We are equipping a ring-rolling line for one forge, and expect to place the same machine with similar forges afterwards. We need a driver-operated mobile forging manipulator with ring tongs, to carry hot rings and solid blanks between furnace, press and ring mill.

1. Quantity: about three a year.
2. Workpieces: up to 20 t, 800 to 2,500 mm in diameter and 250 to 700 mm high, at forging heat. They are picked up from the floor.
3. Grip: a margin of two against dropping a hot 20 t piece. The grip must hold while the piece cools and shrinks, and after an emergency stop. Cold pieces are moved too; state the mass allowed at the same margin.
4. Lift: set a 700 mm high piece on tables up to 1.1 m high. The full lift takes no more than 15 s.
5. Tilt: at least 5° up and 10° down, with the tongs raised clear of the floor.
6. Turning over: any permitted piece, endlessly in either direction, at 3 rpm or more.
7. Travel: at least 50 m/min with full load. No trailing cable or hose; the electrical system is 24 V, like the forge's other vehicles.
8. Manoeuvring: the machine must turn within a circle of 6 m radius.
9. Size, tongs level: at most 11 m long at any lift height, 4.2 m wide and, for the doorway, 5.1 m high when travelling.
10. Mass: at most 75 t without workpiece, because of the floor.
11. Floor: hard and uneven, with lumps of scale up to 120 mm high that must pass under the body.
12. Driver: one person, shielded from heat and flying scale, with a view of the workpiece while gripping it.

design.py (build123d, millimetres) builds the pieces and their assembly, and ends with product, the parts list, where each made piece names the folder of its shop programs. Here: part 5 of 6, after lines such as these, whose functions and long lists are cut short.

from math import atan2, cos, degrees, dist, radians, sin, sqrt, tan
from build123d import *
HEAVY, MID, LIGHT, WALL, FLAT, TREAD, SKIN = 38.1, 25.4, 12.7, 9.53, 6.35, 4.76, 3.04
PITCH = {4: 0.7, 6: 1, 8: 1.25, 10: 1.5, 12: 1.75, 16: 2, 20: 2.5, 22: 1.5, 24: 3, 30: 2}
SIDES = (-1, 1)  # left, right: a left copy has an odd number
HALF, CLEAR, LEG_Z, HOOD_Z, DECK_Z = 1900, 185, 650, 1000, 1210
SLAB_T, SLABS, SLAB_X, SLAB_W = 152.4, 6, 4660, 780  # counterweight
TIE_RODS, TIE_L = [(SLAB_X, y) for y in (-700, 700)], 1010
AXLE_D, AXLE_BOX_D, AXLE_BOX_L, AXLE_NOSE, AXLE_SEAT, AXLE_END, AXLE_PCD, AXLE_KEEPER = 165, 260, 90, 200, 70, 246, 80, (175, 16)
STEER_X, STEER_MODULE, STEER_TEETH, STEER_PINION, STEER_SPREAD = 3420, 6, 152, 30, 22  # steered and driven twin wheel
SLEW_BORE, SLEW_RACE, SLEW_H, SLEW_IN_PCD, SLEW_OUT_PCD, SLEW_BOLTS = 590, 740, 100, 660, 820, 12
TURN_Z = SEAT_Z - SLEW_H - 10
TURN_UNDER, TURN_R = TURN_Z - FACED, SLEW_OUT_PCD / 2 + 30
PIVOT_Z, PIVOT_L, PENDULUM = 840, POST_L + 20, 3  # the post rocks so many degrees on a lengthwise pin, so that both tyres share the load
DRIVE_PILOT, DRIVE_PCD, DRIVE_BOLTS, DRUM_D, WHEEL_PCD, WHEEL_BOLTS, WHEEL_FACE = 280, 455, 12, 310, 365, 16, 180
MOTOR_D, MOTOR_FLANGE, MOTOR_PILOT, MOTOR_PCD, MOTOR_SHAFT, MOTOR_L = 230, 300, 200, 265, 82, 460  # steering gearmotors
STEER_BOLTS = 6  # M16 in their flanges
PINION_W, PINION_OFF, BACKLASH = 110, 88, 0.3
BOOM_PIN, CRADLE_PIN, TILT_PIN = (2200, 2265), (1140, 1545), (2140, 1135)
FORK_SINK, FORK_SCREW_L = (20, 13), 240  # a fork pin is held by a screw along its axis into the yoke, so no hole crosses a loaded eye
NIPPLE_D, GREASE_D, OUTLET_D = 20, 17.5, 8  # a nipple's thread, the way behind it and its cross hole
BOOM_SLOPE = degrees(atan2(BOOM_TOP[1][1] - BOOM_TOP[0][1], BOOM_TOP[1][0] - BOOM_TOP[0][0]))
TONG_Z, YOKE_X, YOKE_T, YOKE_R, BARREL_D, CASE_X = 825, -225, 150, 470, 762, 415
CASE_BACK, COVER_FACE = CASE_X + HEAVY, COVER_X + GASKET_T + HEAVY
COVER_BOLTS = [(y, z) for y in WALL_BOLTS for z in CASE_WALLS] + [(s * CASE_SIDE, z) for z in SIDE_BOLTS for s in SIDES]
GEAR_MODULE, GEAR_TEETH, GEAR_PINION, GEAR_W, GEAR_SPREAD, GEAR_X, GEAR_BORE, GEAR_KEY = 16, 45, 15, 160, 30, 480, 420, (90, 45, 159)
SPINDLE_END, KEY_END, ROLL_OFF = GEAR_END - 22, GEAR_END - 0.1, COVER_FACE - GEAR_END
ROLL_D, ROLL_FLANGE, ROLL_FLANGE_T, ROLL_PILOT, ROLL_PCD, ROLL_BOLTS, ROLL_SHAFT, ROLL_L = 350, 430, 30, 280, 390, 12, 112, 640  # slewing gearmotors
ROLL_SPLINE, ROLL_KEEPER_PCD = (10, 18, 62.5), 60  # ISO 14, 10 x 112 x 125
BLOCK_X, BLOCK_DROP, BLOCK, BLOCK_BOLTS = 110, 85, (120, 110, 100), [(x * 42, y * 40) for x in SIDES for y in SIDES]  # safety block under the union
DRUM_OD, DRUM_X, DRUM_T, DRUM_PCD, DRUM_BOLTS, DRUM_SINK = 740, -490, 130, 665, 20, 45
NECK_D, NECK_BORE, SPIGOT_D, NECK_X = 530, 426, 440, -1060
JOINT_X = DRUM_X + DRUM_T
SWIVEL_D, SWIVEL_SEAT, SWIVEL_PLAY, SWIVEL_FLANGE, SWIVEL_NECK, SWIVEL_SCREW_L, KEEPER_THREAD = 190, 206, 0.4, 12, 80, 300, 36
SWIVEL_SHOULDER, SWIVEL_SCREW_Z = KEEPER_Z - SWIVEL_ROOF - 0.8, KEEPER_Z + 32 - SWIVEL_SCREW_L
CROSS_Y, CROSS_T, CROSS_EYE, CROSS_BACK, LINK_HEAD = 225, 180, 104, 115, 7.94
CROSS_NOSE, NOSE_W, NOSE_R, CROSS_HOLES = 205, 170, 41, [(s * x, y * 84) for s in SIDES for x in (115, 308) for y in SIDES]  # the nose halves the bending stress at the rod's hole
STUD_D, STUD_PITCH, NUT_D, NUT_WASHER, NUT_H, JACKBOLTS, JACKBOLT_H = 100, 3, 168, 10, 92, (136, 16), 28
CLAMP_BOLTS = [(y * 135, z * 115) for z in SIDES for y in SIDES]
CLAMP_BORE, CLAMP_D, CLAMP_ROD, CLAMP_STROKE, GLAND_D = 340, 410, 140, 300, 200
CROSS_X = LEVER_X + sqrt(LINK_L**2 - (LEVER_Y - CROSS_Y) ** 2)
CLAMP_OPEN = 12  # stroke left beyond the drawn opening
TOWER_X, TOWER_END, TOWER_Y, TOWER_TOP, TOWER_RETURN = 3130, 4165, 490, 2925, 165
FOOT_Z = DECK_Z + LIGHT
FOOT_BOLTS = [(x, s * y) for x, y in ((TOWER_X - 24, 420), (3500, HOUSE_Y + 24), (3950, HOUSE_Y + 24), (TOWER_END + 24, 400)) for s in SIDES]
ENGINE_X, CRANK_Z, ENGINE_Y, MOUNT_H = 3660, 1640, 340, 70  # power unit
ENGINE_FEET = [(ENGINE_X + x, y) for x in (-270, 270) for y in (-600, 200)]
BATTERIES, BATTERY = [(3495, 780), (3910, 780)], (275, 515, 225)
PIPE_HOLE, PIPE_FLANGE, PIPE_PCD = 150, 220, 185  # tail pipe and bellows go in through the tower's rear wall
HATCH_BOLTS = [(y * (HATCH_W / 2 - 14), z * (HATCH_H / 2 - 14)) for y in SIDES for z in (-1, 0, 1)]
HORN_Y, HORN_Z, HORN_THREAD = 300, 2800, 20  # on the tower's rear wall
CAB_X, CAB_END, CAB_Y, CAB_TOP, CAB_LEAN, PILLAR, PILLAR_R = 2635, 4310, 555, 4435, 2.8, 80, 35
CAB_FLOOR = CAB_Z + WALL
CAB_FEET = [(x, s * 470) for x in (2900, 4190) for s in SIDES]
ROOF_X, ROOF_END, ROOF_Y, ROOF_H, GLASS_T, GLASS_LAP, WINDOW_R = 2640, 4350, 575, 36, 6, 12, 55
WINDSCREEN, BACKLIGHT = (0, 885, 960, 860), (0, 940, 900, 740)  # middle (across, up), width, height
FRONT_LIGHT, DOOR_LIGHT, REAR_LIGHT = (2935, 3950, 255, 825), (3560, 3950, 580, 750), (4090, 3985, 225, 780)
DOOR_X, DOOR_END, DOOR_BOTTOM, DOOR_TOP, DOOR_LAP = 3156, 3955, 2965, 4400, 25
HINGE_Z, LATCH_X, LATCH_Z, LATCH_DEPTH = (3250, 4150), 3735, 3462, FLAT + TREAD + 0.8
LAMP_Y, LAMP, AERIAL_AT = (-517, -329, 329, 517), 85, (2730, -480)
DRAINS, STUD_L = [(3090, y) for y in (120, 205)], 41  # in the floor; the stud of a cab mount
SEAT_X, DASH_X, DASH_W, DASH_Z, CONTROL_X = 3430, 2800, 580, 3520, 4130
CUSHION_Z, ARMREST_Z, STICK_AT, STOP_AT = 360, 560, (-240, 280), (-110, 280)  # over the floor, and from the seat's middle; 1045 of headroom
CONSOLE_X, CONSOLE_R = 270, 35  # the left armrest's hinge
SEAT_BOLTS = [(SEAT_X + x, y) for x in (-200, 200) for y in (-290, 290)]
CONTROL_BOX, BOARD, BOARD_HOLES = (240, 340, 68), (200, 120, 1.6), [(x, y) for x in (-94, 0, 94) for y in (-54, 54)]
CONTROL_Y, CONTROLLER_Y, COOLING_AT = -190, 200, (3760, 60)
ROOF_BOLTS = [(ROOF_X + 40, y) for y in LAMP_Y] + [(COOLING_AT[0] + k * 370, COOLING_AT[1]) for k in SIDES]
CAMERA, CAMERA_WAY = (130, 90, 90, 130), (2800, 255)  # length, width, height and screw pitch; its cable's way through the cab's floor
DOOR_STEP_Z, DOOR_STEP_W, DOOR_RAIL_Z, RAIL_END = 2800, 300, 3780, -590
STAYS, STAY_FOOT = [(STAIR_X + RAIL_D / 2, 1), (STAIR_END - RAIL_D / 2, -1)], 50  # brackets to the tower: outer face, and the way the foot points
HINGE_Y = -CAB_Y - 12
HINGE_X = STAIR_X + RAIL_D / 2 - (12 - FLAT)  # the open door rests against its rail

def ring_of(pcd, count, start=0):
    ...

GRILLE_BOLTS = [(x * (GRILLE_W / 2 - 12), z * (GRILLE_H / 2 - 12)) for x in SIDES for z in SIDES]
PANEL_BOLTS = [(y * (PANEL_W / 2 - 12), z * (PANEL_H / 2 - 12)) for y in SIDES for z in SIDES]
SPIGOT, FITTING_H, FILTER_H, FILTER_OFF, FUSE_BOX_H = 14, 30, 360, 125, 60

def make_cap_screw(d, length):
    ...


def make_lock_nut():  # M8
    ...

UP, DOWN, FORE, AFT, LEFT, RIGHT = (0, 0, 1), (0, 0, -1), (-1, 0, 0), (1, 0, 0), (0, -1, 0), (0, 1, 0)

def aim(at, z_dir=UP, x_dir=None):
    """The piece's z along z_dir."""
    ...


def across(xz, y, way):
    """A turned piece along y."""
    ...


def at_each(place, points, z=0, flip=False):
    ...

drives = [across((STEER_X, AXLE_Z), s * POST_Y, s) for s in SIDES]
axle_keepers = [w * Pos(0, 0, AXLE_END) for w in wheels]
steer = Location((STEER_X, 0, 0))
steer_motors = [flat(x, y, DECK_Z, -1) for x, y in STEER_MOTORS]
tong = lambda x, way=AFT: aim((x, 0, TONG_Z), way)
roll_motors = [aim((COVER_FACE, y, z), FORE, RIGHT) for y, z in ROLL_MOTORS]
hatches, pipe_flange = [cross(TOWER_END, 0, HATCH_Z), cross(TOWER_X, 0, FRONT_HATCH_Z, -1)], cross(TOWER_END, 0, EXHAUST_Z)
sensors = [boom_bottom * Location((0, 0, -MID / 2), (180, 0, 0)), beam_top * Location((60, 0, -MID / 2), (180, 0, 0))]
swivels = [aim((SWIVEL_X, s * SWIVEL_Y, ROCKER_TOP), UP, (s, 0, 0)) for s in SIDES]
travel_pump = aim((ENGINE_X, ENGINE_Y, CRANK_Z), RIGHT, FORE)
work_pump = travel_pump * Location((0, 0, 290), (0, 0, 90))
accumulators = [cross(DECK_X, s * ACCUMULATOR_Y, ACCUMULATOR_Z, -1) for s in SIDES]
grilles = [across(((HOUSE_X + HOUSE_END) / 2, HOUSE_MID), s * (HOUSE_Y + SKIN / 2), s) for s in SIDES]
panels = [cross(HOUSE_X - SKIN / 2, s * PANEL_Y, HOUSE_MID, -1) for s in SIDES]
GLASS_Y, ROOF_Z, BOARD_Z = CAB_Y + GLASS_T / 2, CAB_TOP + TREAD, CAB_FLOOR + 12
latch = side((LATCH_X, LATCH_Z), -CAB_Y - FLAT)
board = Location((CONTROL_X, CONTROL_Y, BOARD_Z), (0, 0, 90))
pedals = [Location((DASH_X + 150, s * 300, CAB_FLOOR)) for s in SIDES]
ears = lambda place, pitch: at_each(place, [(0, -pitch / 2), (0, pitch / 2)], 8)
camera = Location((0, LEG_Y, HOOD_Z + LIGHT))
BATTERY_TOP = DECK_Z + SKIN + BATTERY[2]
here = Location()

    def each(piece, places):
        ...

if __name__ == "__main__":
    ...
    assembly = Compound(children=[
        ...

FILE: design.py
        *each(make_cap_screw(8, 16), at_each(pipe_flange, ring_of(PIPE_PCD, 4, 45), FLAT) + [q for p in hatches for q in at_each(p, HATCH_BOLTS, FLAT)]),  # Hatch screw
        *each(make_cap_screw(12, 260), at_each(here, [(x + k * (BATTERY[0] / 2 + 16), y) for x, y in BATTERIES for k in SIDES], BATTERY_TOP + FLAT)),  # Battery screw
        *each(make_cap_screw(16, 45), [q for m in steer_motors for q in at_each(m, ring_of(MOTOR_PCD, STEER_BOLTS, 30), -20, True)]),  # Motor screw
        *each(make_cap_screw(20, 60), [q for m in roll_motors for q in at_each(m, ring_of(ROLL_PCD, ROLL_BOLTS, 15), -ROLL_FLANGE_T, True)]),  # Rotator screw
        *each(make_cap_screw(16, 45), [q for p in (travel_pump, work_pump) for q in at_each(p, ring_of(181, 2), 22)] + [q for p in accumulators for q in at_each(p, ring_of(380, 2, 90), 12)]),  # Pump screw
        *each(make_cap_screw(16, 45), at_each(here, FOOT_BOLTS, FOOT_Z)),  # Tower screw
        *each(make_cap_screw(16, 30), at_each(here, ENGINE_FEET, DECK_Z + MOUNT_H + 8) + at_each(here, CAB_FEET, CAB_FLOOR)),  # Mount screw
        *each(make_cap_screw(16, 45), [q for p in axle_keepers for q in at_each(p, ring_of(AXLE_PCD, 3), AXLE_KEEPER[1])]),  # End screw
        *each(make_cap_screw(30, SWIVEL_SCREW_L), [p * Location((0, 0, SWIVEL_SCREW_Z), (180, 0, 0)) for p in swivels]),  # Keeper screw
        *each(make_cap_screw(20, 70), [aim((NECK_X - HEAVY, y, TONG_Z + z), FORE) for y, z in CLAMP_BOLTS]),  # Clamp screw
        *each(make_cap_screw(20, 70), at_each(steer, ring_of(SLEW_OUT_PCD, SLEW_BOLTS), TURN_UNDER, True)),  # Turntable screw
        *each(make_cap_screw(20, 110), at_each(steer, ring_of(SLEW_IN_PCD, SLEW_BOLTS, 15), DECK_Z)),  # Slew screw
        *each(make_cap_screw(20, 70), [q for d in drives for q in at_each(d, ring_of(DRIVE_PCD, DRIVE_BOLTS), 32)]),  # Drive screw
        *each(make_cap_screw(20, 70), [q for d in drives for q in at_each(d, ring_of(WHEEL_PCD, WHEEL_BOLTS), WHEEL_FACE + HEAVY)]),  # Wheel screw
        *each(make_cap_screw(20, 70), [aim((COVER_FACE, y, z), AFT) for y, z in COVER_BOLTS]),  # Cover screw
        *each(make_cap_screw(30, 140), at_each(tong(JOINT_X, FORE), ring_of(DRUM_PCD, DRUM_BOLTS), DRUM_T - DRUM_SINK)),  # Drum screw
        *each(make_cap_screw(8, 16), [q for p in sensors for q in ears(p, 70)] + ears(camera, CAMERA[3])),  # Sensor screw
        *each(make_cap_screw(8, 16), at_each(here, SEAT_BOLTS, CAB_FLOOR + 8) + [q for p in pedals for q in ears(p, 120)] + ears(Location((CONTROL_X, CONTROLLER_Y, CAB_FLOOR)), 260)),  # Floor screw
        *each(make_cap_screw(8, 25), at_each(here, ROOF_BOLTS, ROOF_Z + 8)),  # Roof screw
        *each(make_lock_nut(), at_each(here, ROOF_BOLTS + [AERIAL_AT], CAB_TOP, True)),  # Roof nut
        *each(make_cap_screw(8, 16), [across((x + way * STAY_FOOT, DOOR_STEP_Z), -TOWER_Y - FLAT, -1) for x, way in STAYS]),  # Bracket screw
        *each(make_cap_screw(8, 80), at_each(Location((CONTROL_X, CONTROL_Y, CAB_FLOOR)), ring_of(260, 2, 90), CONTROL_BOX[2] + SKIN)),  # Box screw
        *each(make_cap_screw(6, 10), [q for p in grilles for q in at_each(p, GRILLE_BOLTS, SKIN / 2)] + [q for p in panels for q in at_each(p, PANEL_BOLTS, SKIN / 2)]),  # Panel screw
        *each(make_cap_screw(6, 12), at_each(latch, ring_of(90, 2, 90), 6) + at_each(latch, [(0, 0)], -LATCH_DEPTH - TREAD, True)),  # Latch screw
        *each(make_cap_screw(4, 8), at_each(board, BOARD_HOLES, BOARD[2])),  # Board screw
    ])

    # ------------------------------------------------------------ pieces

    YELLOW, BLACK, WHITE, GREY, BRIGHT = "#e3a01b paint", "#1e1e20 paint", "#eeeeee paint", "#b9babd paint", "steel"
    S355, S235, CRMO, BRONZE = "structural steel S355", "mild steel S235", "alloy steel 42CrMo4", "phosphor bronze"

    def made(material, finish, names, folder=None):
        return {n: {"folder": folder or n.lower().replace(" ", "_"), "material": material, "finish": finish} for n in names.split(", ")}

    def unit(name, kg, finish=BLACK, *threads, material="steel C45"):
        return {"bought": name, "grams": round(1000 * kg), "finish": finish, "material": material, **({"threads": [t for group in threads for t in group]} if threads else {})}

    def thread(d, z0, z1, points=((0, 0),), male=False, pitch=None):
        return [{"male": male, "d": d, "pitch": pitch or PITCH[d], "from": [x, y, z0], "to": [x, y, z1]} for x, y in points]

    def standard(size, names, finish="blackened steel"):
        return {n: {"bought": size, "finish": finish} for n in names.split(", ")}

    spigot = lambda d, length=SPIGOT, pitch=None: thread(d, 0, -length, male=True, pitch=pitch)
    shaft_end = lambda end, points=((0, 0),): thread(12, end - 1, end - 29, points)
    TYRE_UNIT = "press-on polyurethane tyre 930 x 380 x 711, 95 Shore A, 23 t at 4 km/h, on its steel band"  # a front one bears 17 t under the rated load, a rear one 20 t when the machine is empty
    STEER_UNIT = "hydraulic motor with planetary gearbox and brake, 4000 N m at 280 bar (4500 peak), 20 rpm"
    ROLL_UNIT = "hydraulic motor with planetary slewing gearbox and brake, 31000 N m at 320 bar (33900 at 350), 12 rpm"
    WHEEL_UNIT = "hydraulic wheel drive, piston motor with planetary gearbox 90:1 and spring brake, 30 kN m, 350 bar"
    LIFT_UNIT, TILT_UNIT = "hydraulic cylinder 200/110 x 610, 350 bar, with holding valve and a cushion port with burst valve", "hydraulic cylinder 200/110 x 365, 350 bar, with holding valve and stroke sensor"
    CLAMP_UNIT = "hydraulic cylinder 340/140 x 300, 420 bar, with pilot check valves, a thermal relief valve of 385 bar and sealed plug-in ports"
    UNION_UNIT = "rotary union, 2 ways DN25, 420 bar, with thrust bearing, sealed plug-in ports and angle encoder"
    SEAT_UNIT = "suspension seat with seat switch, and a lift-up left console with gas spring, latch and lockout switch"
    SLEW_UNIT, PUMP_UNIT = "crossed roller slewing ring, module 6, 152 teeth, with angle encoder", "variable piston pump 100 cm3, SAE C, 350 bar"
    pane = lambda size: unit(f"toughened heat-reflecting glass {size[2] + 2 * GLASS_LAP} x {size[3] + 2 * GLASS_LAP} x {GLASS_T}", size[2] * size[3] * 1.6e-5, "clear", material="glass")
    pieces = {
        **made(S355, YELLOW, "Leg side, Leg web, Leg plate, Leg diaphragm, Front floor, Bulkhead, Left side, Right side, Tail side, Tail end, Side floor, Tail floor, "
               "Well side, Well end, Left deck, Right deck, Front deck, Main deck, Slew seat, Outer cheek, Inner cheek, Lift foot, Lifting eye, Deck rib, Cheek boss, Axle housing, "
               "Deck beam, Lift web, Turntable, Post side, Post end, Post tie, Post lug, Post tube"),
        **made(S355, YELLOW, "Foot boss", "lift_boss"), **made(S355, YELLOW, "Foot tube", "lift_tube"), **made(S355, YELLOW, "Post boss", "cheek_boss"),
        **made(S235, YELLOW, "Wheel hood, Camera pad, Step pocket, Ballast slab, Tail lid, Tank lid, Tank boss, Tank wall, Tank bottom, Tower foot, Tower front, Tower rear, Tower side, Tail pipe, Hood wall, "
               "Hood lid, Cooler lid, Tower hatch, Pipe flange, Hood panel, Rail foot, Front hoop, Side rail, Rear rail, Door rail, Knee rail, Rear post, Rung, Landing, Toe bar, Stair step, Stringer, Platform, "
               "Platform beam, Platform bearer, Landing bearer, Front step cheek, Rear step cheek, Door step, Step bracket"),
        **made(S355, GREY, "Wheel hub, Front disc, Rear disc, Rim, Hub cap, Boom spacer"),
        **made(S355, BLACK, "Boom side, Boom doubler, Boom top, Boom bottom, Boom wall, Boom lug, Lift boss, Lift tube, Boom root boss, Boom nose boss, Cradle side, Cradle front, "
               "Cradle nose, Cradle back, Beam face, Beam top, Cross tube, Cradle boss, Bar boss, Bar plug, Hanger, Fork ear, Barrel, Front sleeve, Bearing sleeve, Case front, Keel, Keel boss, Case wall, Case side, Case cover, Drum, "
               "Neck flange, Neck, Head top, Head bottom, Head front, Head rear, Top doubler, Bottom doubler, Rail backer, Head web, Link cap"),
        **made(S235, BLACK, "Cradle roof, Grille, Battery tray, Battery clamp, Latch tongue, Cab base, Cab floor, Cab roof, Kick plate, Dash, Control box, Control lid"),
        **made(S235, WHITE, "Cab front, Cab rear, Cab left, Cab right, Air box, Air box flange, Drip strip, Door"),
        **made("cast steel", BLACK, "Yoke"),
        **made(CRMO, BLACK, "Left arm, Right arm, Rocker, Crosshead, Swivel keeper, Clamp link, Grip pin, Cradle pin, Keel pin, Lift pin, Arm pin"), **made(CRMO, YELLOW, "Cheek pin, Post pin"),
        **made(CRMO, "blackened steel", "Swivel pin, Fork pin, Link pin"), **made("case-hardening steel 16MnCr5", BRIGHT, "Swivel bush, Arm bush"),
        **made(CRMO, BRIGHT, "Axle, Spindle, Seal sleeve, Guide tongue, Rotator gear, Rotator pinion, Steering pinion"),
        **made(S355, BRIGHT, "Pinion keeper, Rotator keeper, Axle keeper, Axle spacer, Cone spacer, Gear spacer, Spindle cap, Clamp pipe, Guide rail"),
        **made("card", "grey card", "Case gasket"),
        **made("hardened shaft steel", BRIGHT, "Front bar"),
        **made(BRONZE, "bronze", "Boom bush, Link bush"), **made(BRONZE, "bronze", "Post bush", "boom_bush"),
        **made("FR4", "green plastic", "Driver board"),
        "Tyre": unit(TYRE_UNIT, 122, "black rubber", material="TPU"), "Tyre band": unit(TYRE_UNIT, 63, material=S235),
        "Grommet": unit("cable grommet for a 32 mm hole", 0.005, "black rubber", material="rubber EPDM"),
        "Lamp grommet": unit("cable grommet for a 20 mm hole", 0.003, "black rubber", material="rubber EPDM"),
        "Door buffer": unit("rubber buffer 40 x 20, M8", 0.05, "grey rubber", spigot(8, 8)),
        "Harness grommet": unit("cable grommet for a 100 mm hole", 0.02, "black rubber", material="rubber EPDM"),
        "Hood grommet": unit("edge protector ring for a 150 mm hole", 0.04, "black rubber", material="rubber NBR"),
        "Hose grommet": unit("edge protector ring for a 220 mm hole", 0.06, "black rubber", material="rubber EPDM"),
        "Rail plug": unit("ribbed plug for tube 42.4 x 3.2", 0.01, "yellow plastic", material="LDPE"),
        "Lid spacer": unit("spacer sleeve 8.4 x 14 x 65", 0.05, "zinc steel"),
        "Axle bearing cup": unit("taper roller bearing 32032 X", 2.7, BRIGHT), "Axle bearing cone": unit("taper roller bearing 32032 X", 5, BRIGHT),
        "Outer bearing cup": unit("taper roller bearing 32028 X", 1.8, BRIGHT), "Outer bearing cone": unit("taper roller bearing 32028 X", 3.5, BRIGHT),
        "Spindle bearing cup": unit("taper roller bearing M270749/M270710", 38, BRIGHT), "Spindle bearing cone": unit("taper roller bearing M270749/M270710", 80, BRIGHT),
        "Axle seal": unit("shaft seal 200 x 240 x 15", 0.3, "black rubber", material="rubber NBR"),
        "Spindle seal": unit("shaft seal 650 x 690 x 18", 1.3, "black rubber", material="rubber FKM"),
        "Wheel drive case": unit(WHEEL_UNIT, 130),
        "Wheel drive hub": unit(WHEEL_UNIT, 110, GREY, thread(20, WHEEL_FACE, WHEEL_FACE - 34, ring_of(WHEEL_PCD, WHEEL_BOLTS))),
        "Slewing ring outer": unit(SLEW_UNIT, 165, BRIGHT, thread(20, 0, 40, ring_of(SLEW_OUT_PCD, SLEW_BOLTS))),
        "Slewing ring inner": unit(SLEW_UNIT, 130, BRIGHT, thread(20, SLEW_H + 10, SLEW_H - 30, ring_of(SLEW_IN_PCD, SLEW_BOLTS, 15))),
        "Steering motor case": unit(STEER_UNIT, 65), "Steering motor shaft": unit(STEER_UNIT, 20, BRIGHT, shaft_end(PINION_OFF + PINION_W)),
        "Rotator motor case": unit(ROLL_UNIT, 280), "Rotator motor shaft": unit(ROLL_UNIT, 65, BRIGHT, shaft_end(ROLL_OFF + GEAR_W, ring_of(ROLL_KEEPER_PCD, 3))),
        "Lift barrel": unit(LIFT_UNIT, 225), "Lift rod": unit(LIFT_UNIT, 165, "chrome"),
        "Tilt barrel": unit(TILT_UNIT, 195), "Tilt rod": unit(TILT_UNIT, 135, "blackened steel"),
        "Clamp barrel": unit(CLAMP_UNIT, 425, BLACK, thread(20, 0, 40, [(z, y) for y, z in CLAMP_BOLTS])),
        "Pipe clamp": unit("twin pipe clamp DIN 3015-3 for 38 mm, with its plates and screw", 0.25, "black plastic", material="PA6"),
        "Clamp accumulator": unit("hydraulic piston accumulator 1.5 l, 420 bar, M30 x 2", 15, BLACK, spigot(30, 20)),
        "Safety block": unit("accumulator safety block DN25, 420 bar, with pilot check valve, sealed relief valve of 385 bar, pressure gauge and bleed valve", 10, "zinc steel",
                             [{"male": False, "d": 30, "pitch": 2, "from": [0, -BLOCK[1] / 2, -BLOCK[2] / 2], "to": [0, 24 - BLOCK[1] / 2, -BLOCK[2] / 2]}]),
        "Clamp rod": unit(CLAMP_UNIT, 172, "blackened steel", thread(STUD_D, -CROSS_BACK - CROSS_NOSE - NUT_H - 4, -CROSS_BACK - CROSS_NOSE + 5, male=True, pitch=STUD_PITCH)),
        "Rod nut": unit("multi-jackbolt tensioner M100 x 3 with hardened washer, 16 jackbolts M20, preload 3300 kN", 11, "blackened steel", thread(STUD_D, NUT_WASHER, NUT_H, pitch=STUD_PITCH)),
        "Union housing": unit(UNION_UNIT, 23, BLACK, [{"male": False, "d": 12, "pitch": 1.75, "from": [y, BLOCK_DROP, -BLOCK_X - x], "to": [y, BLOCK_DROP - 24, -BLOCK_X - x]} for x, y in BLOCK_BOLTS]),
        "Union rotor": unit(UNION_UNIT, 19, BRIGHT),
        "Gear key": unit("key steel DIN 6880 90 x 45, cut to 159", 5.1, BRIGHT),
        "Engine": unit("diesel engine 6.7 l, 170 kW, with 24 V starter, 100 A alternator, fan and silencer", 680, "dark grey paint",
                       [{"male": False, "d": 16, "pitch": 2, "from": [s * 90.5, 0, 0], "to": [s * 90.5, -28, 0]} for s in SIDES], material="cast iron"),
        "Travel pump": unit(PUMP_UNIT, 70, BLACK, thread(16, 290, 262, ring_of(181, 2, 90))),
        "Work pump": unit(PUMP_UNIT, 70),
        "Exhaust bellows": unit("exhaust bellows for 114.3 mm pipe, with a band clamp at each end", 1.5, "stainless", material="stainless steel 304"),
        "Fuse box": unit("battery pole clamp with remote isolator and fuses of 400, 30 and 15 A, 24 V", 0.7, "black plastic", material="PA6-GF30"),
        "Cooler": unit("radiator for water, oil and charge air, 720 x 1100, with fan shroud and inlet duct", 138, material="aluminium 6061-T6"),
        "Valve bank": unit("load-sensing proportional valve bank, 24 V, 190 l/min, 350 bar", 85),
        "Accumulator": unit("hydraulic diaphragm accumulator 3.5 l, 350 bar, with bracket", 17),
        "Battery": unit("lead battery 12 V 205 Ah", 56, "black plastic", material="PP"),
        "Mount": unit("rubber mount 100 x 70, M16", 1.4, "black rubber", thread(16, 0, -24, male=True), thread(16, MOUNT_H, MOUNT_H - 26)),
        "Cab mount": unit("rubber mount 100 x 70, M16 x 41", 1.4, "black rubber", thread(16, 0, -STUD_L, male=True), thread(16, MOUNT_H, MOUNT_H - 26)),
        "Floor drain": unit("drain valve M20", 0.1, "blackened steel", spigot(20, 12)),
        "Filler cap": unit("filler cap with breather, on an SAE flange 2 1/2 inch with O-ring", 1.2),
        "Tank fitting": unit("tank fitting with dip tube, on an SAE flange 2 1/2 inch with O-ring", 5, "zinc steel"),
        "Return filter": unit("return filter 10 micron, 400 l/min, on an SAE flange 2 1/2 inch with O-ring", 14),
        "Grease nipple": unit("button-head grease nipple on an M20 adapter", 0.05, "zinc steel", spigot(NIPPLE_D, 12)),
        "Oil plug": unit("screw plug M20 with sealing ring", 0.07, "zinc steel", spigot(20, 12)), "Breather": unit("breather and filler plug M20", 0.1, "zinc steel", spigot(20, 12)),
        "Angle sensor": unit("inclination sensor, CAN, 24 V", 0.2, "black plastic", material="PBT-GF30"),
        "Hinge pin": unit("weld-on hinge 16 x 100", 0.1, BLACK, material=S235), "Hinge socket": unit("weld-on hinge 16 x 100", 0.1, BLACK, material=S235),
        "Latch body": unit("door latch with return spring", 0.5), "Latch handle": unit("door latch with return spring", 0.2, BLACK, thread(6, 0.3 - LATCH_DEPTH - TREAD, -2)),
        "Windscreen": pane(WINDSCREEN), "Rear pane": pane(BACKLIGHT), "Front quarter pane": pane(FRONT_LIGHT), "Side pane": pane(DOOR_LIGHT), "Rear quarter pane": pane(REAR_LIGHT),
        "Lamp": unit("LED work lamp 24 V 10 W", 0.5, "white plastic", material="aluminium A380"),
        "Horn": unit("electronic horn and reversing alarm 24 V 12 W, 110 dB, IP67, M20", 0.4, "black plastic", spigot(HORN_THREAD), material="PA6-GF30"),
        "Aerial": unit("radio aerial M8", 0.05, BLACK, spigot(8, 18)),
        "Camera": unit("camera in a heat-shielded steel housing with infrared-reflecting window, 24 V 5 W", 2.5, "stainless", material="stainless steel 304"),
        "Air conditioner": unit("roof air conditioner 24 V 600 W", 28, "white plastic", material="ABS"),
        "Seat": unit(SEAT_UNIT, 46, "black plastic", thread(30, ARMREST_Z, ARMREST_Z - 15, [STICK_AT], pitch=1.5), thread(22, ARMREST_Z, ARMREST_Z - 17, [STOP_AT])),
        "Seat console": unit(SEAT_UNIT, 5, "black plastic", thread(30, ARMREST_Z, ARMREST_Z - 15, [(STICK_AT[0], -STICK_AT[1])], pitch=1.5)),
        "Joystick": unit("joystick, CAN, 24 V", 0.8, "black plastic", spigot(30, 12, 1.5), material="PA6"),
        "Pedal": unit("pedal with Hall sensor, 24 V", 1, "black plastic", material="PA6"),
        "Steering unit": unit("steering wheel with angle sensor, CAN, 24 V", 3, "black plastic", spigot(30), material="PA6"),
        "Stop button": unit("emergency stop button, 22 mm, 2 NC, 24 V 6 A", 0.1, "red plastic", spigot(22), material="PA6"),
        "Key switch": unit("key switch, 22 mm, 24 V 30 A", 0.1, "black plastic", spigot(22), material="zinc"),
        "Display": unit("display 7 inch, CAN, with camera input, 24 V 8 W", 0.9, "black plastic", spigot(22), material="PC"),
        "Dash nut": unit("ring nut M22 x 1.5", 0.01, "zinc steel", thread(22, 0, 7)), "Column nut": unit("ring nut M30 x 2", 0.04, "zinc steel", thread(30, 0, 7)),
        "Controller": unit("mobile machine controller, CAN, 24 V 10 W, IP67", 1.6, "aluminium", material="aluminium A380"),
        # Cap screws from M12 up are of class 10.9; all screws are set in thread locker, or have a lock nut
        "Drum screw": unit("socket head cap screw M30 x 2 x 140, 10.9", 1.1, "blackened steel", thread(30, 0, -140, male=True)),
        "Keeper screw": unit("socket head cap screw M30 x 2 x 300, 10.9", 1.9, "blackened steel", thread(30, 85 - SWIVEL_SCREW_L, -SWIVEL_SCREW_L, male=True)),
        **standard("ISO4762 M12x30", "Pin screw, Link screw, Lid screw, Port screw, Deck screw, Pinion screw, Union screw"), **standard("ISO4762 M12x260", "Battery screw"),
        **standard("ISO4762 M16x45", "Motor screw, Pump screw, Tower screw, End screw"), **standard("ISO4762 M16x30", "Mount screw"), **standard("ISO4762 M20x90", "Spindle screw"),
        **standard("ISO4762 M12x120", "Block screw"), **standard("ISO4762 M20x60", "Rotator screw"), **standard("ISO4762 M20x110", "Slew screw"),
        **standard("ISO4762 M20x70", "Turntable screw, Drive screw, Wheel screw, Cover screw, Clamp screw, Guide screw"),
        **standard("ISO4762 M8x16", "Sensor screw, Floor screw, Bracket screw, Hatch screw"), **standard("ISO4762 M8x25", "Roof screw"), **standard("ISO4762 M8x80", "Box screw"),
        **standard("ISO4762 M6x10", "Panel screw"), **standard("ISO4762 M6x12", "Latch screw"), **standard("ISO7380 M6x12", "Kick screw", "zinc steel"), **standard("ISO4762 M4x8", "Board screw"),
        **standard("ISO4026 M20x30", "Set screw"), **standard(f"ISO4762 M12x{FORK_SCREW_L}", "Fork screw"), **standard(f"ROD M24x{TIE_L}", "Tie rod"), **standard("ISO4032 M24", "Tie nut"),
        **standard("ISO4032 M16", "Mount nut", "zinc steel"),
        **standard("ISO2338 25x70", "Cover dowel", BRIGHT), **standard("ISO2338 20x70", "Swivel dowel", BRIGHT), **standard("ISO7040 M8", "Roof nut", "zinc steel"), **standard("STANDOFF M4x12", "Standoff", "zinc steel"),
    }

    # ------------------------------------------------------------ order of assembly, with the joins that each step makes (welds are MIG)

    joins = []

    def named(names, right=False):
        """ "Rung 1 3" is Rung-1 and Rung-3, "Rung 1..3" all three; on the right side a left copy becomes its neighbour."""
        copies = []
        for item in filter(None, names.split(", ")):
            words = item.split()
            name, numbers = " ".join(w for w in words if not w[0].isdigit()), [w.split("..") for w in words if w[0].isdigit()]
            if not numbers:
                copies.append(f"{name.replace('Left', 'Right') if right else name}-1")
            for span in numbers:
                first, last = int(span[0]), int(span[-1])
                copies += [f"{name}-{k + right * (last - first + 1)}" for k in range(first, last + 1)]
        return copies

    def put(names, *moves, right=False, **joined):
        """One step. Moves are (way, distance, way, distance, ...), from the piece's place outward."""
        copies = [f"@{names[1:]}{' right' * right}"] if names[0] == "@" else named(names, right)
        for how, others in joined.items():
            joins.extend([copy, other, how] for copy in copies[:1] for other in named(others, right))
        path = [[x * far, y * far * (1 - 2 * right), z * far] for (x, y, z), far in zip(moves[::2], moves[1::2])]
        way = {"path": path} if len(path) > 1 else {"from": [c / moves[1] for c in path[0]], "travel": moves[1]} if path else {}
        return [{"put": copies, **way}]

    def both(names, *moves, **joined):
        return put(names, *moves, **joined) + put(names, *moves, right=True, **joined)

    def join(names, others, how="weld", sides=(False, True)):
        for right in sides:
            joins.extend([a, b, how] for a in named(names, right) for b in named(others, right))
        return []

    def group(name, *steps):
        return [{"group": name, "steps": sum(steps, [])}]

    def twin(name, steps):
        """A group that is built for each side."""
        return group(name, steps(lambda *a, **k: put(*a, **k))) + group(f"{name} right", steps(lambda *a, **k: put(*a, right=True, **k)))

    def held(*steps):
        """The copies that these steps put."""
        return [c for step in sum(steps, []) for c in (held(step["steps"]) if "group" in step else step["put"]) if c[0] != "@"]

    def pin(name, k, n, *moves):
        """A headed pin, its two screws and its nipple; n counts all such pins."""
        return both(f"{name} {k}", *moves) + both(f"Pin screw {2 * n - 1}..{2 * n}, Grease nipple {n}", moves[0], 100, *moves[2:])

    def indoors(x, rise=150):
        """Into the cab through the door."""
        return (UP, rise, AFT, DOOR_LIGHT[0] - x, LEFT, 1500)

    frame = (
        put("Front floor") + both("Bulkhead 1", AFT, 100, weld="Front floor") + join("Bulkhead 1", "Bulkhead 2", sides=[False])
        + both("Leg side 3", LEFT, 100, weld="Front floor, Bulkhead 1") + both("Leg plate 1", LEFT, 900, weld="Leg side 3, Bulkhead 1")
        + both("Leg web 1", UP, 1100, weld="Leg plate 1, Bulkhead 1") + both("Leg web 3", UP, 1100, weld="Leg web 1, Leg plate 1, Bulkhead 1")
        + both("Axle housing 1", LEFT, 600, weld="Leg web 1 3")
        + both("Leg diaphragm 1", UP, 900, weld="Leg plate 1, Leg side 3, Leg web 1") + both("Leg diaphragm 3", UP, 900, weld="Leg plate 1, Leg web 3")
        + both("Leg plate 3", UP, 700, weld="Leg side 3, Bulkhead 1, Leg web 1 3, Leg diaphragm 1 3") + both("Wheel hood 1", UP, 1100, weld="Leg side 3, Leg web 1 3, Leg plate 3")
        + both("Leg side 1", LEFT, 100, weld="Leg plate 1 3, Wheel hood 1, Leg diaphragm 3")
        + both("Side floor 1", AFT, 100, weld="Bulkhead 1") + put("Tail floor", AFT, 900, weld="Side floor 1 2")
        + both("Well side 1", UP, 1100, weld="Bulkhead 1, Side floor 1") + put("Well end", UP, 1100, weld="Well side 1 2, Tail floor")
        + both("Left side", LEFT, 100, weld="Bulkhead 1, Side floor 1, Leg side 1")
        + [step for k in (1, 2, 3) for step in put(f"Step pocket {k}", RIGHT, 200, UP, 1000, weld="Left side")]
        + both("Tail side 1", LEFT, 700, weld="Side floor 1") + put("Tail end", AFT, 100, weld="Tail side 1 2, Side floor 1 2, Tail floor")
        + both("Deck beam 1", UP, 300, weld="Bulkhead 1, Well end") + join("Deck beam 1", "Front deck, Main deck")
        + both("Left deck", UP, 100, weld="Bulkhead 1, Left side, Well side 1, Tail side 1") + put("Front deck", UP, 100, weld="Bulkhead 1 2, Left deck, Right deck")
        + put("Main deck", UP, 100, weld="Front deck, Left deck, Right deck, Well end") + put("Slew seat", DOWN, 1100, weld="Main deck")
        + twin("inner cheek", lambda put: put("Inner cheek 1") + put("Inner cheek 3", LEFT, 100, weld="Inner cheek 1") + put("Cheek boss 1", LEFT, 100, weld="Inner cheek 1 3")
               + put("Cheek boss 3", LEFT, 100, weld="Inner cheek 1 3") + put("Foot tube 1", LEFT, 300, weld="Inner cheek 1 3"))
        + both("@inner cheek", UP, 2300) + join("Inner cheek 1 3", "Front floor, Bulkhead 1, Front deck")
        + twin("outer cheek", lambda put: put("Outer cheek 1") + put("Outer cheek 3", RIGHT, 100, weld="Outer cheek 1") + put("Cheek boss 5", LEFT, 100, weld="Outer cheek 1 3")
               + put("Cheek boss 7", LEFT, 100, weld="Outer cheek 1 3"))
        + both("@outer cheek", UP, 2300) + join("Outer cheek 1 3", "Front floor, Bulkhead 1") + join("Outer cheek 1", "Leg side 3, Left deck") + join("Outer cheek 3", "Front deck")
        + both("Lift foot 1", UP, 2300, weld="Front floor, Bulkhead 1") + both("Foot boss 1", RIGHT, 100, UP, 2300, weld="Lift foot 1")
        + put("Lift web", FORE, 2400, weld="Front floor, Inner cheek 1 2, Lift foot 1 2")
        + both("Lifting eye 1", UP, 1300, weld="Left deck") + both("Lifting eye 3", UP, 1300, weld="Left deck, Lifting eye 1")
        + both("Deck rib 1", UP, 1300, weld="Left deck") + both("Deck rib 3", UP, 1300, weld="Left deck, Deck rib 1")
        + put("Battery tray 1", UP, 100, weld="Main deck, Right deck") + put("Battery tray 2", UP, 100, weld="Main deck, Right deck")
        + put("Camera pad", UP, 100, weld="Wheel hood 2"))
    ballast = ([step for k in range(SLABS) for step in put(f"Ballast slab {k + 1}", UP, 1100)] + put("Tie rod 1 2", UP, 1100) + put("Tie nut 1 2", DOWN, 100) + put("Tie nut 3 4", UP, 100)
               + both("Tail lid 1", UP, 100))
    tanks = (
        twin("tank", lambda put: put("Tank bottom 1") + put("Tank wall 1", UP, 100, weld="Tank bottom 1") + put("Tank wall 3", UP, 1000, weld="Tank bottom 1, Tank wall 1")
             + put("Tank lid 1", UP, 100, weld="Tank wall 1 3") + [step for k in (1, 3, 5) for step in put(f"Tank boss {k}", UP, 100, weld="Tank lid 1")])
        + both("@tank", UP, 1100) + put("Lid screw 1..20", UP, 60) + put("Filler cap 1 2, Tank fitting 1..3, Return filter", UP, 1000) + put("Port screw 1..24", UP, 400))

    def wheel(k, way, back):
        return (twin(f"wheel {k}", lambda put: put(f"Front disc {k}") + put(f"Wheel hub {k}", way, 200, weld=f"Front disc {k}") + put(f"Rim {k}", way, 400, weld=f"Front disc {k}")
                     + put(f"Tyre band {k}, Tyre {k}", way, 400, press=f"Rim {k}") + put(f"Axle bearing cup {k}, Axle bearing cone {k}", back, 150, press=f"Wheel hub {k}")
                     + put(f"Axle seal {k}", back, 100, press=f"Wheel hub {k}"))
                + both(f"@wheel {k}", way, 450) + both(f"Axle spacer {k}", way, 400) + both(f"Outer bearing cup {k}, Outer bearing cone {k}", way, 300, press=f"Wheel hub {k}")
                + both(f"Axle keeper {k}", way, 300) + both(f"End screw {3 * k - 2}..{3 * k}", way, 300) + both(f"Hub cap {k}", way, 300, press=f"Wheel hub {k}"))

    front_wheels = both("Axle 1", LEFT, 700, press="Axle housing 1") + wheel(1, LEFT, RIGHT) + wheel(3, RIGHT, LEFT)
    turntable = (put("Turntable") + put("Post lug 1", DOWN, 100, weld="Turntable") + put("Post lug 2", DOWN, 100, weld="Turntable") + put("Post lug 3", DOWN, 400, weld="Turntable, Post lug 1")
                 + put("Post lug 4", DOWN, 400, weld="Turntable, Post lug 2") + put("Post boss 1", FORE, 200, weld="Post lug 1 3") + put("Post boss 2", AFT, 200, weld="Post lug 2 4"))
    post = (put("Post tube") + put("Post end 1", FORE, 100, weld="Post tube") + put("Post end 2", AFT, 100, weld="Post tube") + both("Post side 1", LEFT, 100) + join("Post side 1 2", "Post end 1 2", sides=[False])
            + put("Post tie", DOWN, 100, weld="Post side 1 2") + put("Post bush 1", FORE, 100, press="Post tube") + put("Post bush 2", AFT, 100, press="Post tube"))
    steering = (
        twin("rear wheel", lambda put: put("Rear disc 1") + put("Rim 5", LEFT, 400, weld="Rear disc 1") + put("Tyre band 5, Tyre 5", LEFT, 400, press="Rim 5"))
        + group("post", post)
        + group("steering", turntable, put("Slewing ring outer, Slewing ring inner", UP, 100), put("Turntable screw 1..12", DOWN, 400), put("@post", DOWN, 400), put("Post pin", FORE, 850),
                put("Pin screw 29 30, Grease nipple 15", FORE, 100), both("Wheel drive case 1, Wheel drive hub 1", LEFT, 500), both("Drive screw 1..12", LEFT, 400), both("@rear wheel", LEFT, 500),
                both("Wheel screw 1..16", LEFT, 300))
        + put("@steering", DOWN, 1200) + put("Slew screw 1..12", UP, 150)
        + twin("steering motor", lambda put: put("Steering motor case 1, Steering motor shaft 1") + put("Steering pinion 1", DOWN, 150) + put("Pinion keeper 1", DOWN, 50) + put("Pinion screw 1", DOWN, 50))
        + both("@steering motor", UP, 1300) + put("Motor screw 1..12", UP, 600))
    power = (
        put("Accumulator 1 2", FORE, 500) + put("Pump screw 5..8", FORE, 500) + put("Valve bank", UP, 1300) + put("Mount 1..4", UP, 100) + put("Hose grommet 2", UP, 100, press="Main deck")
        + group("power unit", put("Engine"), put("Travel pump", RIGHT, 100), put("Pump screw 1 2", RIGHT, 400), put("Work pump", RIGHT, 100), put("Pump screw 3 4", RIGHT, 400))
        + put("Battery 1 2", UP, 600) + put("Battery clamp 1 2", UP, 100) + put("Battery screw 1..4", UP, 300) + put("Fuse box", UP, 100, clamp="Battery 2")
        + put("@power unit", UP, 1300) + put("Mount screw 1 2", UP, 30, FORE, 150, UP, 1500) + put("Mount screw 3 4", UP, 30, AFT, 150, UP, 1500)
        + put("Cooler", LEFT, 125, UP, 1300) + put("Deck screw 1..6", UP, 1300))
    tower = (
        group("tower", put("Tower foot"), put("Tower front", UP, 100, weld="Tower foot"), put("Tower rear", UP, 100, weld="Tower foot"),
              both("Tower side 1", LEFT, 100, weld="Tower front, Tower rear"), both("Hood wall 1", LEFT, 700, weld="Tower foot, Tower front, Tower rear"),
              put("Cooler lid", LEFT, 700, weld="Hood wall 1, Tower side 1"), put("Hood lid", RIGHT, 700, weld="Hood wall 2, Tower side 2"),
              put("Cab base", UP, 100, weld="Tower front, Tower rear, Tower side 1 2"),
              both("Grille 1", LEFT, 100), both("Panel screw 1..4", LEFT, 50), put("Hood panel 1 2", FORE, 300), put("Panel screw 9..16", FORE, 300),
              *[both(f"Hood grommet {k}", AFT, 200, press="Hood wall 1") for k in (1, 3)], put("Hose grommet 1", FORE, 100, press="Tower front"), put("Horn", AFT, 100))
        + put("@tower", UP, 60, LEFT, 18, UP, 1800) + put("Tower screw 1 2", UP, 600, FORE, 1500) + put("Tower screw 3..6", UP, 1800) + put("Tower screw 7 8", UP, 100, AFT, 1000)
        + put("Cab mount 1..4", UP, 100) + put("Mount nut 1 2", DOWN, 30, FORE, 300) + put("Mount nut 3 4", DOWN, 30, AFT, 300)
        + group("exhaust", put("Tail pipe"), put("Pipe flange", AFT, 150, weld="Tail pipe"), put("Exhaust bellows", FORE, 100, clamp="Tail pipe"))
        + put("@exhaust", AFT, 400) + join("Exhaust bellows", "Engine", "clamp", [False]) + put("Tower hatch", AFT, 100) + put("Hatch screw 1..10", AFT, 200)
        + put("Tower hatch 2", FORE, 100, DOWN, 10, LEFT, 1500) + put("Hatch screw 11..16", FORE, 200))
    door = put("Door") + put("Door buffer", LEFT, 50) + put("Latch body, Latch handle", LEFT, 50) + put("Latch screw 1 2", LEFT, 50) + put("Latch tongue", RIGHT, 50) + put("Latch screw 3", RIGHT, 50)
    outward = (-cos(radians(CAB_LEAN)), 0, sin(radians(CAB_LEAN)))
    cab = (
        group("cab front", put("Cab front"), put("Kick plate", AFT, 100), put("Kick screw 1..4", outward, 50), put("Lamp grommet 1 2", outward, 50), join("Lamp grommet 1 2", "Cab front", "press", [False]))
        + group("cab", put("Cab floor"), put("Dash", UP, 100, weld="Cab floor"), put("Control box", UP, 100, weld="Cab floor"), put("@cab front", FORE, 100), join("Cab front", "Cab floor", sides=[False]),
              put("Cab rear", AFT, 100, weld="Cab floor"), put("Cab left", LEFT, 100, weld="Cab floor, Cab front, Cab rear"), put("Cab right", RIGHT, 100, weld="Cab floor, Cab front, Cab rear"),
              put("Cab roof", UP, 100, weld="Cab front, Cab rear, Cab left, Cab right"), put("Air box", LEFT, 100, weld="Cab left"),
              put("Air box flange", LEFT, 200, weld="Cab left, Air box"), put("Drip strip", LEFT, 200, weld="Cab left"), put("Floor drain 1 2", DOWN, 100),
              put("Lamp 1..4, Aerial, Air conditioner", UP, 200), put("Roof screw 1..6", UP, 200), put("Roof nut 1..4", DOWN, 150, FORE, 300),
              *[put(f"Roof nut {k}", *indoors(x, -400)) for k, (x, y) in enumerate(ROOF_BOLTS[4:] + [AERIAL_AT], 5)],
              put("Harness grommet 1", DOWN, 100, press="Cab floor"), put("Lamp grommet 3", DOWN, 100, press="Cab floor"))
        + put("Harness grommet 2", UP, 100, press="Cab base") + put("@cab", UP, 100) + put("Mount screw 5 6", *indoors(CAB_FEET[0][0])) + put("Mount screw 7 8", *indoors(CAB_FEET[2][0]))
        + put("Standoff 1..6", *indoors(CONTROL_X)) + join("Standoff 1..6", "Control box", "press", [False]) + put("Driver board", *indoors(CONTROL_X)) + put("Board screw 1..6", *indoors(CONTROL_X))
        + put("Grommet 1..4", FORE, 30, *indoors(CONTROL_X - 150)) + join("Grommet 1..4", "Control box", "press", [False]) + put("Lid spacer 1 2", *indoors(CONTROL_X))
        + put("Control lid", *indoors(CONTROL_X)) + put("Box screw 1 2", *indoors(CONTROL_X)) + put("Controller", *indoors(CONTROL_X)) + put("Floor screw 9 10", *indoors(CONTROL_X))
        + put("Pedal 1 2", *indoors(DASH_X + 150)) + put("Floor screw 5..8", *indoors(DASH_X + 150))
        + put("Display", *indoors(DASH_X, 30)) + put("Key switch", *indoors(DASH_X, 30)) + put("Steering unit", *indoors(DASH_X, 30))
        + put("Dash nut 1 2, Column nut", *indoors(DASH_X, -40))
        + group("seat", put("Seat, Seat console"), put("Joystick 1 2, Stop button", UP, 50)) + put("@seat", *indoors(SEAT_X, 10)) + put("Floor screw 1..4", UP, 30, LEFT, 30, UP, 100, LEFT, 1500)
        + group("door", door) + put("@door", FORE, DOOR_LAP + 2, LEFT, 300)
        + [step for k in (1, 2) for step in put(f"Hinge pin {k}, Hinge socket {k}", LEFT, 300, weld="Cab left") + join(f"Hinge socket {k}", "Door", sides=[False])]
        + put("Windscreen", FORE, 200, glue="Cab front") + put("Rear pane", AFT, 100, glue="Cab rear") + put("Side pane 1", LEFT, 200, glue="Door") + put("Side pane 2", RIGHT, 100, glue="Cab right")
        + put("Front quarter pane 1", LEFT, 200, glue="Cab left") + put("Front quarter pane 2", RIGHT, 100, glue="Cab right")
        + put("Rear quarter pane 1", LEFT, 200, glue="Cab left") + put("Rear quarter pane 2", RIGHT, 100, glue="Cab right")
        + put("Camera", UP, 100) + put("Sensor screw 5 6", UP, 100))
    stairs = (
        group("stairs", put("Front hoop"), put("Rail foot 1", DOWN, 50, weld="Front hoop"), put("Rail foot 2", DOWN, 50, weld="Front hoop"),
              *[put(f"Rung {k}", AFT, 100, weld="Front hoop") for k in (1, 2, 3)], put("Landing", AFT, 100, weld="Front hoop"), put("Toe bar", FORE, 100, weld="Landing, Front hoop"),
              *[put(f"Landing bearer {k}", AFT, 500, weld="Landing") for k in (1, 2)],
              put("Side rail", UP, 900, weld="Rung 1..3, Landing"), put("Rail foot 3", DOWN, 50, weld="Side rail"),
              *[put(f"Stair step {k}", RIGHT, 100, weld="Side rail") for k in (1, 2)], put("Knee rail", AFT, 100, weld="Front hoop"),
              put("Door rail", UP, 900, weld="Landing, Stair step 1 2, Knee rail"), put("Stringer", LEFT, 200, weld="Side rail"), put("Platform", UP, 60, AFT, 900, weld="Stringer, Door rail"),
              put("Platform bearer 1", AFT, 900, weld="Platform, Stringer, Door rail"), *[put(f"Platform bearer {k}", AFT, 900, weld="Platform, Stringer") for k in range(2, 6)],
              put("Platform beam", DOWN, 700, weld="Platform, Platform bearer 1..5"), put("Rear rail", AFT, 100, weld="Side rail, Stringer"), put("Rail foot 4", DOWN, 50, weld="Rear rail"),
              put("Rear post", DOWN, 30, AFT, 100, weld="Rear rail, Platform beam"), put("Front step cheek", RIGHT, 600, weld="Door rail"), put("Rear step cheek", RIGHT, 600, weld="Rear post"),
              put("Door step", RIGHT, 600, weld="Front step cheek, Rear step cheek"), put("Step bracket 1", RIGHT, 100, weld="Front step cheek"),
              put("Step bracket 2", RIGHT, 100, weld="Rear step cheek"), put("Rail plug 1", RIGHT, 50, press="Door rail"), put("Rail plug 2", RIGHT, 50, press="Rear rail"))
        + put("@stairs", FORE, 200, LEFT, 300, UP, 3400) + put("Bracket screw 1 2", LEFT, 100, UP, 70, LEFT, 1500) + put("Deck screw 7 8 11..14", UP, 40, LEFT, 1000) + put("Deck screw 9 10", UP, 500, LEFT, 300, FORE, 1000))
    boom_up = (-sin(radians(BOOM_SLOPE)), 0, cos(radians(BOOM_SLOPE)))
    boom_down = tuple(-c for c in boom_up)
    boom = (
        put("Boom top") + put("Boom wall 1", boom_down, 100, weld="Boom top") + put("Boom wall 2", boom_down, 100, weld="Boom top") + put("Boom bottom", boom_down, 100, weld="Boom wall 1 2")
        + both("Boom lug 1", boom_down, 400, weld="Boom bottom") + both("Boom lug 3", boom_down, 400, weld="Boom bottom") + join("Boom lug 1..4", "Boom wall 1 2", sides=[False])
        + both("Lift boss 1", RIGHT, 100, DOWN, 600, weld="Boom lug 1")
        + both("Boom side 1", LEFT, 100, weld="Boom top, Boom bottom, Boom wall 1") + put("Boom side 3", LEFT, 100, weld="Boom side 1") + put("Boom side 4", RIGHT, 100, weld="Boom side 2")
        + both("Lift tube 1", LEFT, 300, weld="Boom lug 3, Boom side 1 3") + both("Boom doubler 1", LEFT, 100, weld="Boom side 3") + both("Boom doubler 3", LEFT, 100, weld="Boom doubler 1")
        + both("Boom root boss 1", LEFT, 250, weld="Boom side 1 3, Boom doubler 1 3") + both("Boom nose boss 1", LEFT, 300, weld="Boom side 1 3")
        + both("Boom bush 1", RIGHT, 100, press="Boom root boss 1") + both("Boom bush 3", LEFT, 100, press="Boom root boss 1")
        + both("Boom bush 5", RIGHT, 100, press="Boom nose boss 1") + both("Boom bush 7", LEFT, 100, press="Boom nose boss 1")
        + put("Angle sensor 1", boom_down, 400) + put("Sensor screw 1 2", boom_down, 400))
    cradle = (
        put("Cross tube") + both("Cradle side 1", LEFT, 100, weld="Cross tube") + put("Beam top", UP, 100, weld="Cradle side 1 2") + put("Beam face", FORE, 500, weld="Cradle side 1 2, Beam top")
        + both("Cradle front 1", LEFT, 300, weld="Cradle side 1") + both("Cradle roof 1", LEFT, 300, weld="Cradle side 1")
        + [step for wall in ("nose", "back") for step in both(f"Cradle {wall} 1", LEFT, 300, weld="Cradle side 1, Cradle front 1, Cradle roof 1")]
        + both("Cradle side 3", LEFT, 100, weld="Cradle front 1, Cradle roof 1, Cradle nose 1, Cradle back 1")
        + both("Cradle boss 1", RIGHT, 100, weld="Cradle side 1") + both("Cradle boss 3", RIGHT, 100, weld="Cradle side 1") + both("Bar boss 1", RIGHT, 100, weld="Cradle side 1")
        + both("Cradle boss 5", LEFT, 100, weld="Cradle side 3") + both("Cradle boss 7", LEFT, 100, weld="Cradle side 3") + both("Bar boss 3", LEFT, 100, weld="Cradle side 3")
        + put("Angle sensor 2", DOWN, 1500) + put("Sensor screw 3 4", DOWN, 1500))
    carriage_frame = (
        put("Yoke") + put("Front sleeve", FORE, 200, weld="Yoke") + put("Barrel", AFT, 100, weld="Yoke") + put("Bearing sleeve", AFT, 100, weld="Barrel") + put("Case front", AFT, 100, weld="Bearing sleeve")
        + both("Fork ear 1", UP, 1000, weld="Yoke") + both("Fork ear 3", UP, 1000, weld="Yoke") + put("Case wall 1", AFT, 100, weld="Case front") + put("Case wall 2", AFT, 100, weld="Case front")
        + both("Case side 1", AFT, 300, weld="Case front") + join("Case side 1 2", "Case wall 1 2", sides=[False])
        + both("Keel 1", LEFT, 300, weld="Case front") + join("Keel 1 2", "Case wall 1 2", sides=[False]) + both("Keel boss 1", LEFT, 300, weld="Keel 1"))
    spindle = (put("Spindle") + put("Drum", AFT, 1000, weld="Spindle") + put("Seal sleeve", AFT, 900)  # both cones go on warm, and are held to their shoulders while they cool
               + put("Spindle bearing cone 1, Spindle bearing cup 1", AFT, 900, press="Spindle"))
    carriage = (
        carriage_frame + put("Spindle seal", FORE, 100, press="Front sleeve") + put("@spindle", FORE, 900) + put("Cone spacer 1", AFT, 1400) + put("Cone spacer 2", AFT, 1400)
        + put("Spindle bearing cone 2, Spindle bearing cup 2", AFT, 900, press="Spindle") + put("Gear spacer", AFT, 900) + put("Gear key 1 2", AFT, 900) + put("Rotator gear", AFT, 900)
        + put("Spindle cap", AFT, 900) + put("Spindle screw 1..8", AFT, 900) + both("Cover dowel 1", AFT, 900, press="Case side 1") + both("Cover dowel 3", AFT, 900, press="Case side 1")
        + put("Cover dowel 5", AFT, 900, press="Case wall 1") + put("Cover dowel 6", AFT, 900, press="Case wall 2")
        + put("Case gasket", AFT, 100, UP, 1100) + put("Case cover", AFT, 100, UP, 1100) + put("Cover screw 1..14", AFT, 100, UP, 1100) + put("Oil plug 1 2, Breather", AFT, 700)
        + both("@rotator motor", AFT, 1000) + put("Rotator screw 1..24", AFT, 700)
        + put("Hanger 1 2", UP, 1200) + both("Fork pin 1", LEFT, 300) + both("Fork screw 1", LEFT, 300))
    rotator_motors = twin("rotator motor", lambda put: put("Rotator motor case 1, Rotator motor shaft 1") + put("Rotator pinion 1", FORE, 180) + put("Rotator keeper 1", FORE, 50)
                          + put("Pinion screw 3..5", FORE, 50))
    head = (put("Head bottom") + put("Head front", UP, 100, weld="Head bottom") + put("Head rear", AFT, 100, weld="Head bottom") + put("Head top", UP, 100, weld="Head front, Head rear")
            + put("Bottom doubler", UP, 10, LEFT, 2200, weld="Head bottom, Head front, Head rear") + put("Top doubler", DOWN, 10, LEFT, 2200, weld="Head top, Head front, Head rear")
            + put("Neck", AFT, 100, weld="Head rear") + put("Neck flange", AFT, 100, weld="Neck")
            + both("Rail backer 1", UP, 10, LEFT, 1200, weld="Bottom doubler") + both("Rail backer 3", DOWN, 10, LEFT, 1200, weld="Top doubler")
            + both("Head web 1", LEFT, 900, weld="Bottom doubler, Top doubler, Head rear"))
    crosshead = (put("Crosshead") + put("Guide tongue 1", DOWN, 50, weld="Crosshead") + put("Guide tongue 2", UP, 50, weld="Crosshead")
                 + both("Link bush 1", DOWN, 100, press="Crosshead") + both("Link bush 5", UP, 100, press="Crosshead"))

    def arm(put):
        return (put("Left arm") + put("Arm bush 1", DOWN, 150, press="Left arm") + put("Arm bush 3", UP, 150, press="Left arm")
                + put("Link bush 3", DOWN, 200, press="Left arm") + put("Link bush 7", UP, 200, press="Left arm") + put("Swivel bush 1", DOWN, 250, press="Left arm"))

    def rocker(put):
        return (put("Rocker 1") + put("Swivel pin 1", DOWN, 420, press="Rocker 1") + put("Grip pin 1", UP, 550, press="Rocker 1") + put("Grip pin 3", UP, 550, press="Rocker 1")
                + put("Swivel dowel 1..2", UP, 100) + put("Grease nipple 20", DOWN, 400))

    def guide_rails(right):
        """Each is slid in through the head's side, and drawn up beside its backer by its screws."""
        return [step for k, way, out, first in ((1, UP, DOWN, 1), (5, DOWN, UP, 13)) for step in
                put(f"Guide rail {k + 2}", way, FLAT + 1, FORE, 250, LEFT, 1300, right=right) + put(f"Guide rail {k}", way, FLAT + 1, LEFT, 1300, right=right)
                + put(f"Guide screw {first}..{first + 5}", out, 150, right=right)]

    arms, rockers = twin("arm", arm), twin("rocker", rocker) + join("Swivel dowel 1..2", "Swivel pin 1", "press")
    rod_nut = [{**put("Rod nut", LEFT, 1200)[0], "aside": {"Clamp rod-1": [NUT_H + 10, 0, 0]}}]  # it is spun on by hand as the rod comes forward
    tongs = (
        arms + rockers + group("crosshead", crosshead) + group("pipes", put("Clamp pipe 1 2"), put("Pipe clamp", AFT, 600, clamp="Clamp pipe 1 2"))
        + group("tongs", head, guide_rails(True), put("@crosshead", LEFT, 1500), guide_rails(False), put("Clamp barrel, Clamp rod", AFT, 1500),
                both("Clamp screw 1", FORE, 265, LEFT, 1200), both("Clamp screw 3", FORE, 265, LEFT, 1200), rod_nut, put("@pipes", AFT, 100),
                both("Clamp link 1", LEFT, 1200), both("Clamp link 3", LEFT, 1200), both("Link pin 1", DOWN, 400), put("Link screw 1 2, Grease nipple 16 17", DOWN, 200),
                both("Link cap 1", LEFT, 1200), put("Link screw 5 6", UP, 200),
                both("@arm", LEFT, 1100), pin("Arm pin", 1, 11, DOWN, 500), both("Link pin 3", DOWN, 400), put("Link screw 3 4, Grease nipple 18 19", DOWN, 200),
                both("@rocker", DOWN, 300), put("Swivel keeper 1 2", UP, 100), put("Keeper screw 1 2", DOWN, 700)))
    linkage = (
        both("Lift barrel 1, Lift rod 1", UP, 40, FORE, 600) + pin("Lift pin", 1, 7, RIGHT, 460) + group("boom", boom) + put("@boom", UP, 1200)
        + put("Boom spacer 1 2", UP, 400) + pin("Cheek pin", 1, 1, RIGHT, 480) + pin("Lift pin", 3, 9, RIGHT, 460, DOWN, 600, FORE, 3000)
        + group("spindle", spindle) + rotator_motors + group("carriage", carriage)
        + group("cradle", cradle, put("@carriage", DOWN, 1500), put("Front bar", LEFT, 1600), both("Bar plug 1", LEFT, 50, press="Bar boss 3"),
                both("Tilt barrel 1, Tilt rod 1", AFT, 400), both("Keel pin 1", RIGHT, 460, DOWN, 400), both("Pin screw 25..26", RIGHT, 100, DOWN, 400),
                both("Grease nipple 13", LEFT, 100))
        + put("@cradle", FORE, 3000) + pin("Cradle pin", 1, 5, RIGHT, 320) + pin("Cheek pin", 3, 3, RIGHT, 520, UP, 2000)
        + tongs + put("@tongs", FORE, 1300) + put("Drum screw 1..6 16..20", FORE, 200, UP, 800) + put("Drum screw 7..15", FORE, 200, DOWN, 400) + put("Set screw 1 2", UP, 100)
        + put("Union housing, Union rotor", AFT, 400, DOWN, 800) + put("Union screw 1..4", AFT, 400, DOWN, 800)
        + group("safety block", put("Safety block"), put("Clamp accumulator", LEFT, 100)) + put("@safety block", DOWN, 600) + put("Block screw 1..4", DOWN, 600))
    order = frame + ballast + tanks + front_wheels + steering + power + tower + cab + stairs + linkage

    # ------------------------------------------------------------ bodies and joints

    # The carriage hangs on the bar, two links and the keel pins, which form a rigid triangle, so it counts as one body with the cradle, though its pins have play
    # The controller ends tilt and lift when the cradle's inclinometer reads 15 degrees down, or 10 above mid-lift, which keeps the tilt cylinders off their dead centre at the top of the lift
    WHICH = ("left", "right")
    at = lambda xz, y=0: [xz[0], y, xz[1]]
    toward = lambda a, b: [(b[0] - a[0]) / dist(a, b), 0, (b[1] - a[1]) / dist(a, b)]
    bodies = {
        "frame": ["Front floor-1"],
        "steering post": held(turntable) + named("Slewing ring outer, Turntable screw 1..12, Post pin, Pin screw 29 30, Grease nipple 15"),
        "rear axle": held(post) + named("Wheel drive case 1 2, Drive screw 1..24"),
        "boom": held(boom) + named("Lift pin 3 4, Pin screw 17..20, Grease nipple 9 10"),
        "cradle": held(cradle, carriage_frame) + named("Front bar, Bar plug 1 2, Set screw 1 2, Cradle pin 1 2, Keel pin 1 2, Pin screw 9..12 25..28, Grease nipple 5 6 13 14, Hanger 1 2, Fork pin 1 2, "
                                                       "Fork screw 1 2, Spindle bearing cup 1 2, Spindle seal, Case gasket, Case cover, Cover screw 1..14, Cover dowel 1..6, "
                                                       "Oil plug 1 2, Breather, Rotator motor case 1 2, Rotator screw 1..24, Union housing, Union screw 1..4, Safety block, Block screw 1..4, Clamp accumulator"),
        "head": held(head) + named("Spindle, Seal sleeve, Drum, Drum screw 1..20, Spindle bearing cone 1 2, Cone spacer 1 2, Gear spacer, Gear key 1 2, Rotator gear, Spindle cap, Spindle screw 1..8, "
                                   "Union rotor, Clamp barrel, Clamp pipe 1 2, Pipe clamp, Clamp screw 1..4, Guide rail 1..8, Guide screw 1..24, Arm pin 1 2, Pin screw 21..24, Grease nipple 11 12"),
        "crosshead": held(crosshead) + named("Clamp rod, Rod nut"),
        "door": named("Door, Door buffer, Hinge socket 1 2, Side pane 1, Latch body, Latch screw 1 2"),
        "latch": named("Latch handle, Latch tongue, Latch screw 3"),
        "console": named("Seat console, Joystick 1"),
    }

    joints = [
        {"name": "steer", "type": "hinge", "on": "frame", "moves": "steering post", "at": [STEER_X, 0, TURN_Z], "axis": UP, "range": [-90, 90]},
        {"name": "pendulum", "type": "hinge", "on": "steering post", "moves": "rear axle", "at": [STEER_X, 0, PIVOT_Z], "axis": AFT, "range": [-PENDULUM, PENDULUM], "holds_by": "load"},  # it stands at 0 on a level floor
        {"name": "lift", "type": "hinge", "on": "frame", "moves": "boom", "at": at(BOOM_PIN), "axis": RIGHT, "range": [-5, 70]},
        {"name": "cradle", "type": "hinge", "on": "boom", "moves": "cradle", "at": at(CRADLE_PIN), "axis": RIGHT},
        {"name": "rotate", "type": "hinge", "on": "cradle", "moves": "head", "at": [YOKE_X, 0, TONG_Z], "axis": AFT},
        {"name": "clamp", "type": "slide", "on": "head", "moves": "crosshead", "at": [CROSS_X, 0, TONG_Z], "axis": AFT, "range": [-CLAMP_OPEN, CLAMP_STROKE - CLAMP_OPEN]},
        {"name": "door", "type": "hinge", "on": "frame", "moves": "door", "at": [HINGE_X, HINGE_Y, HINGE_Z[0]], "axis": DOWN, "range": [0, 87], "after": {"latch": 60}, "holds_by": "hand"},
        {"name": "latch", "type": "hinge", "on": "door", "moves": "latch", "at": [LATCH_X, -CAB_Y, LATCH_Z], "axis": RIGHT, "holds_by": ["Latch body-1", "Latch handle-1"]},
        {"name": "console", "type": "hinge", "on": "frame", "moves": "console", "at": [SEAT_X + CONSOLE_X, -STICK_AT[1], CAB_FLOOR + ARMREST_Z - CONSOLE_R], "axis": RIGHT, "range": [0, 90],
         "holds_by": ["Seat-1", "Seat console-1"]},
    ]
    loops, couples = [], []
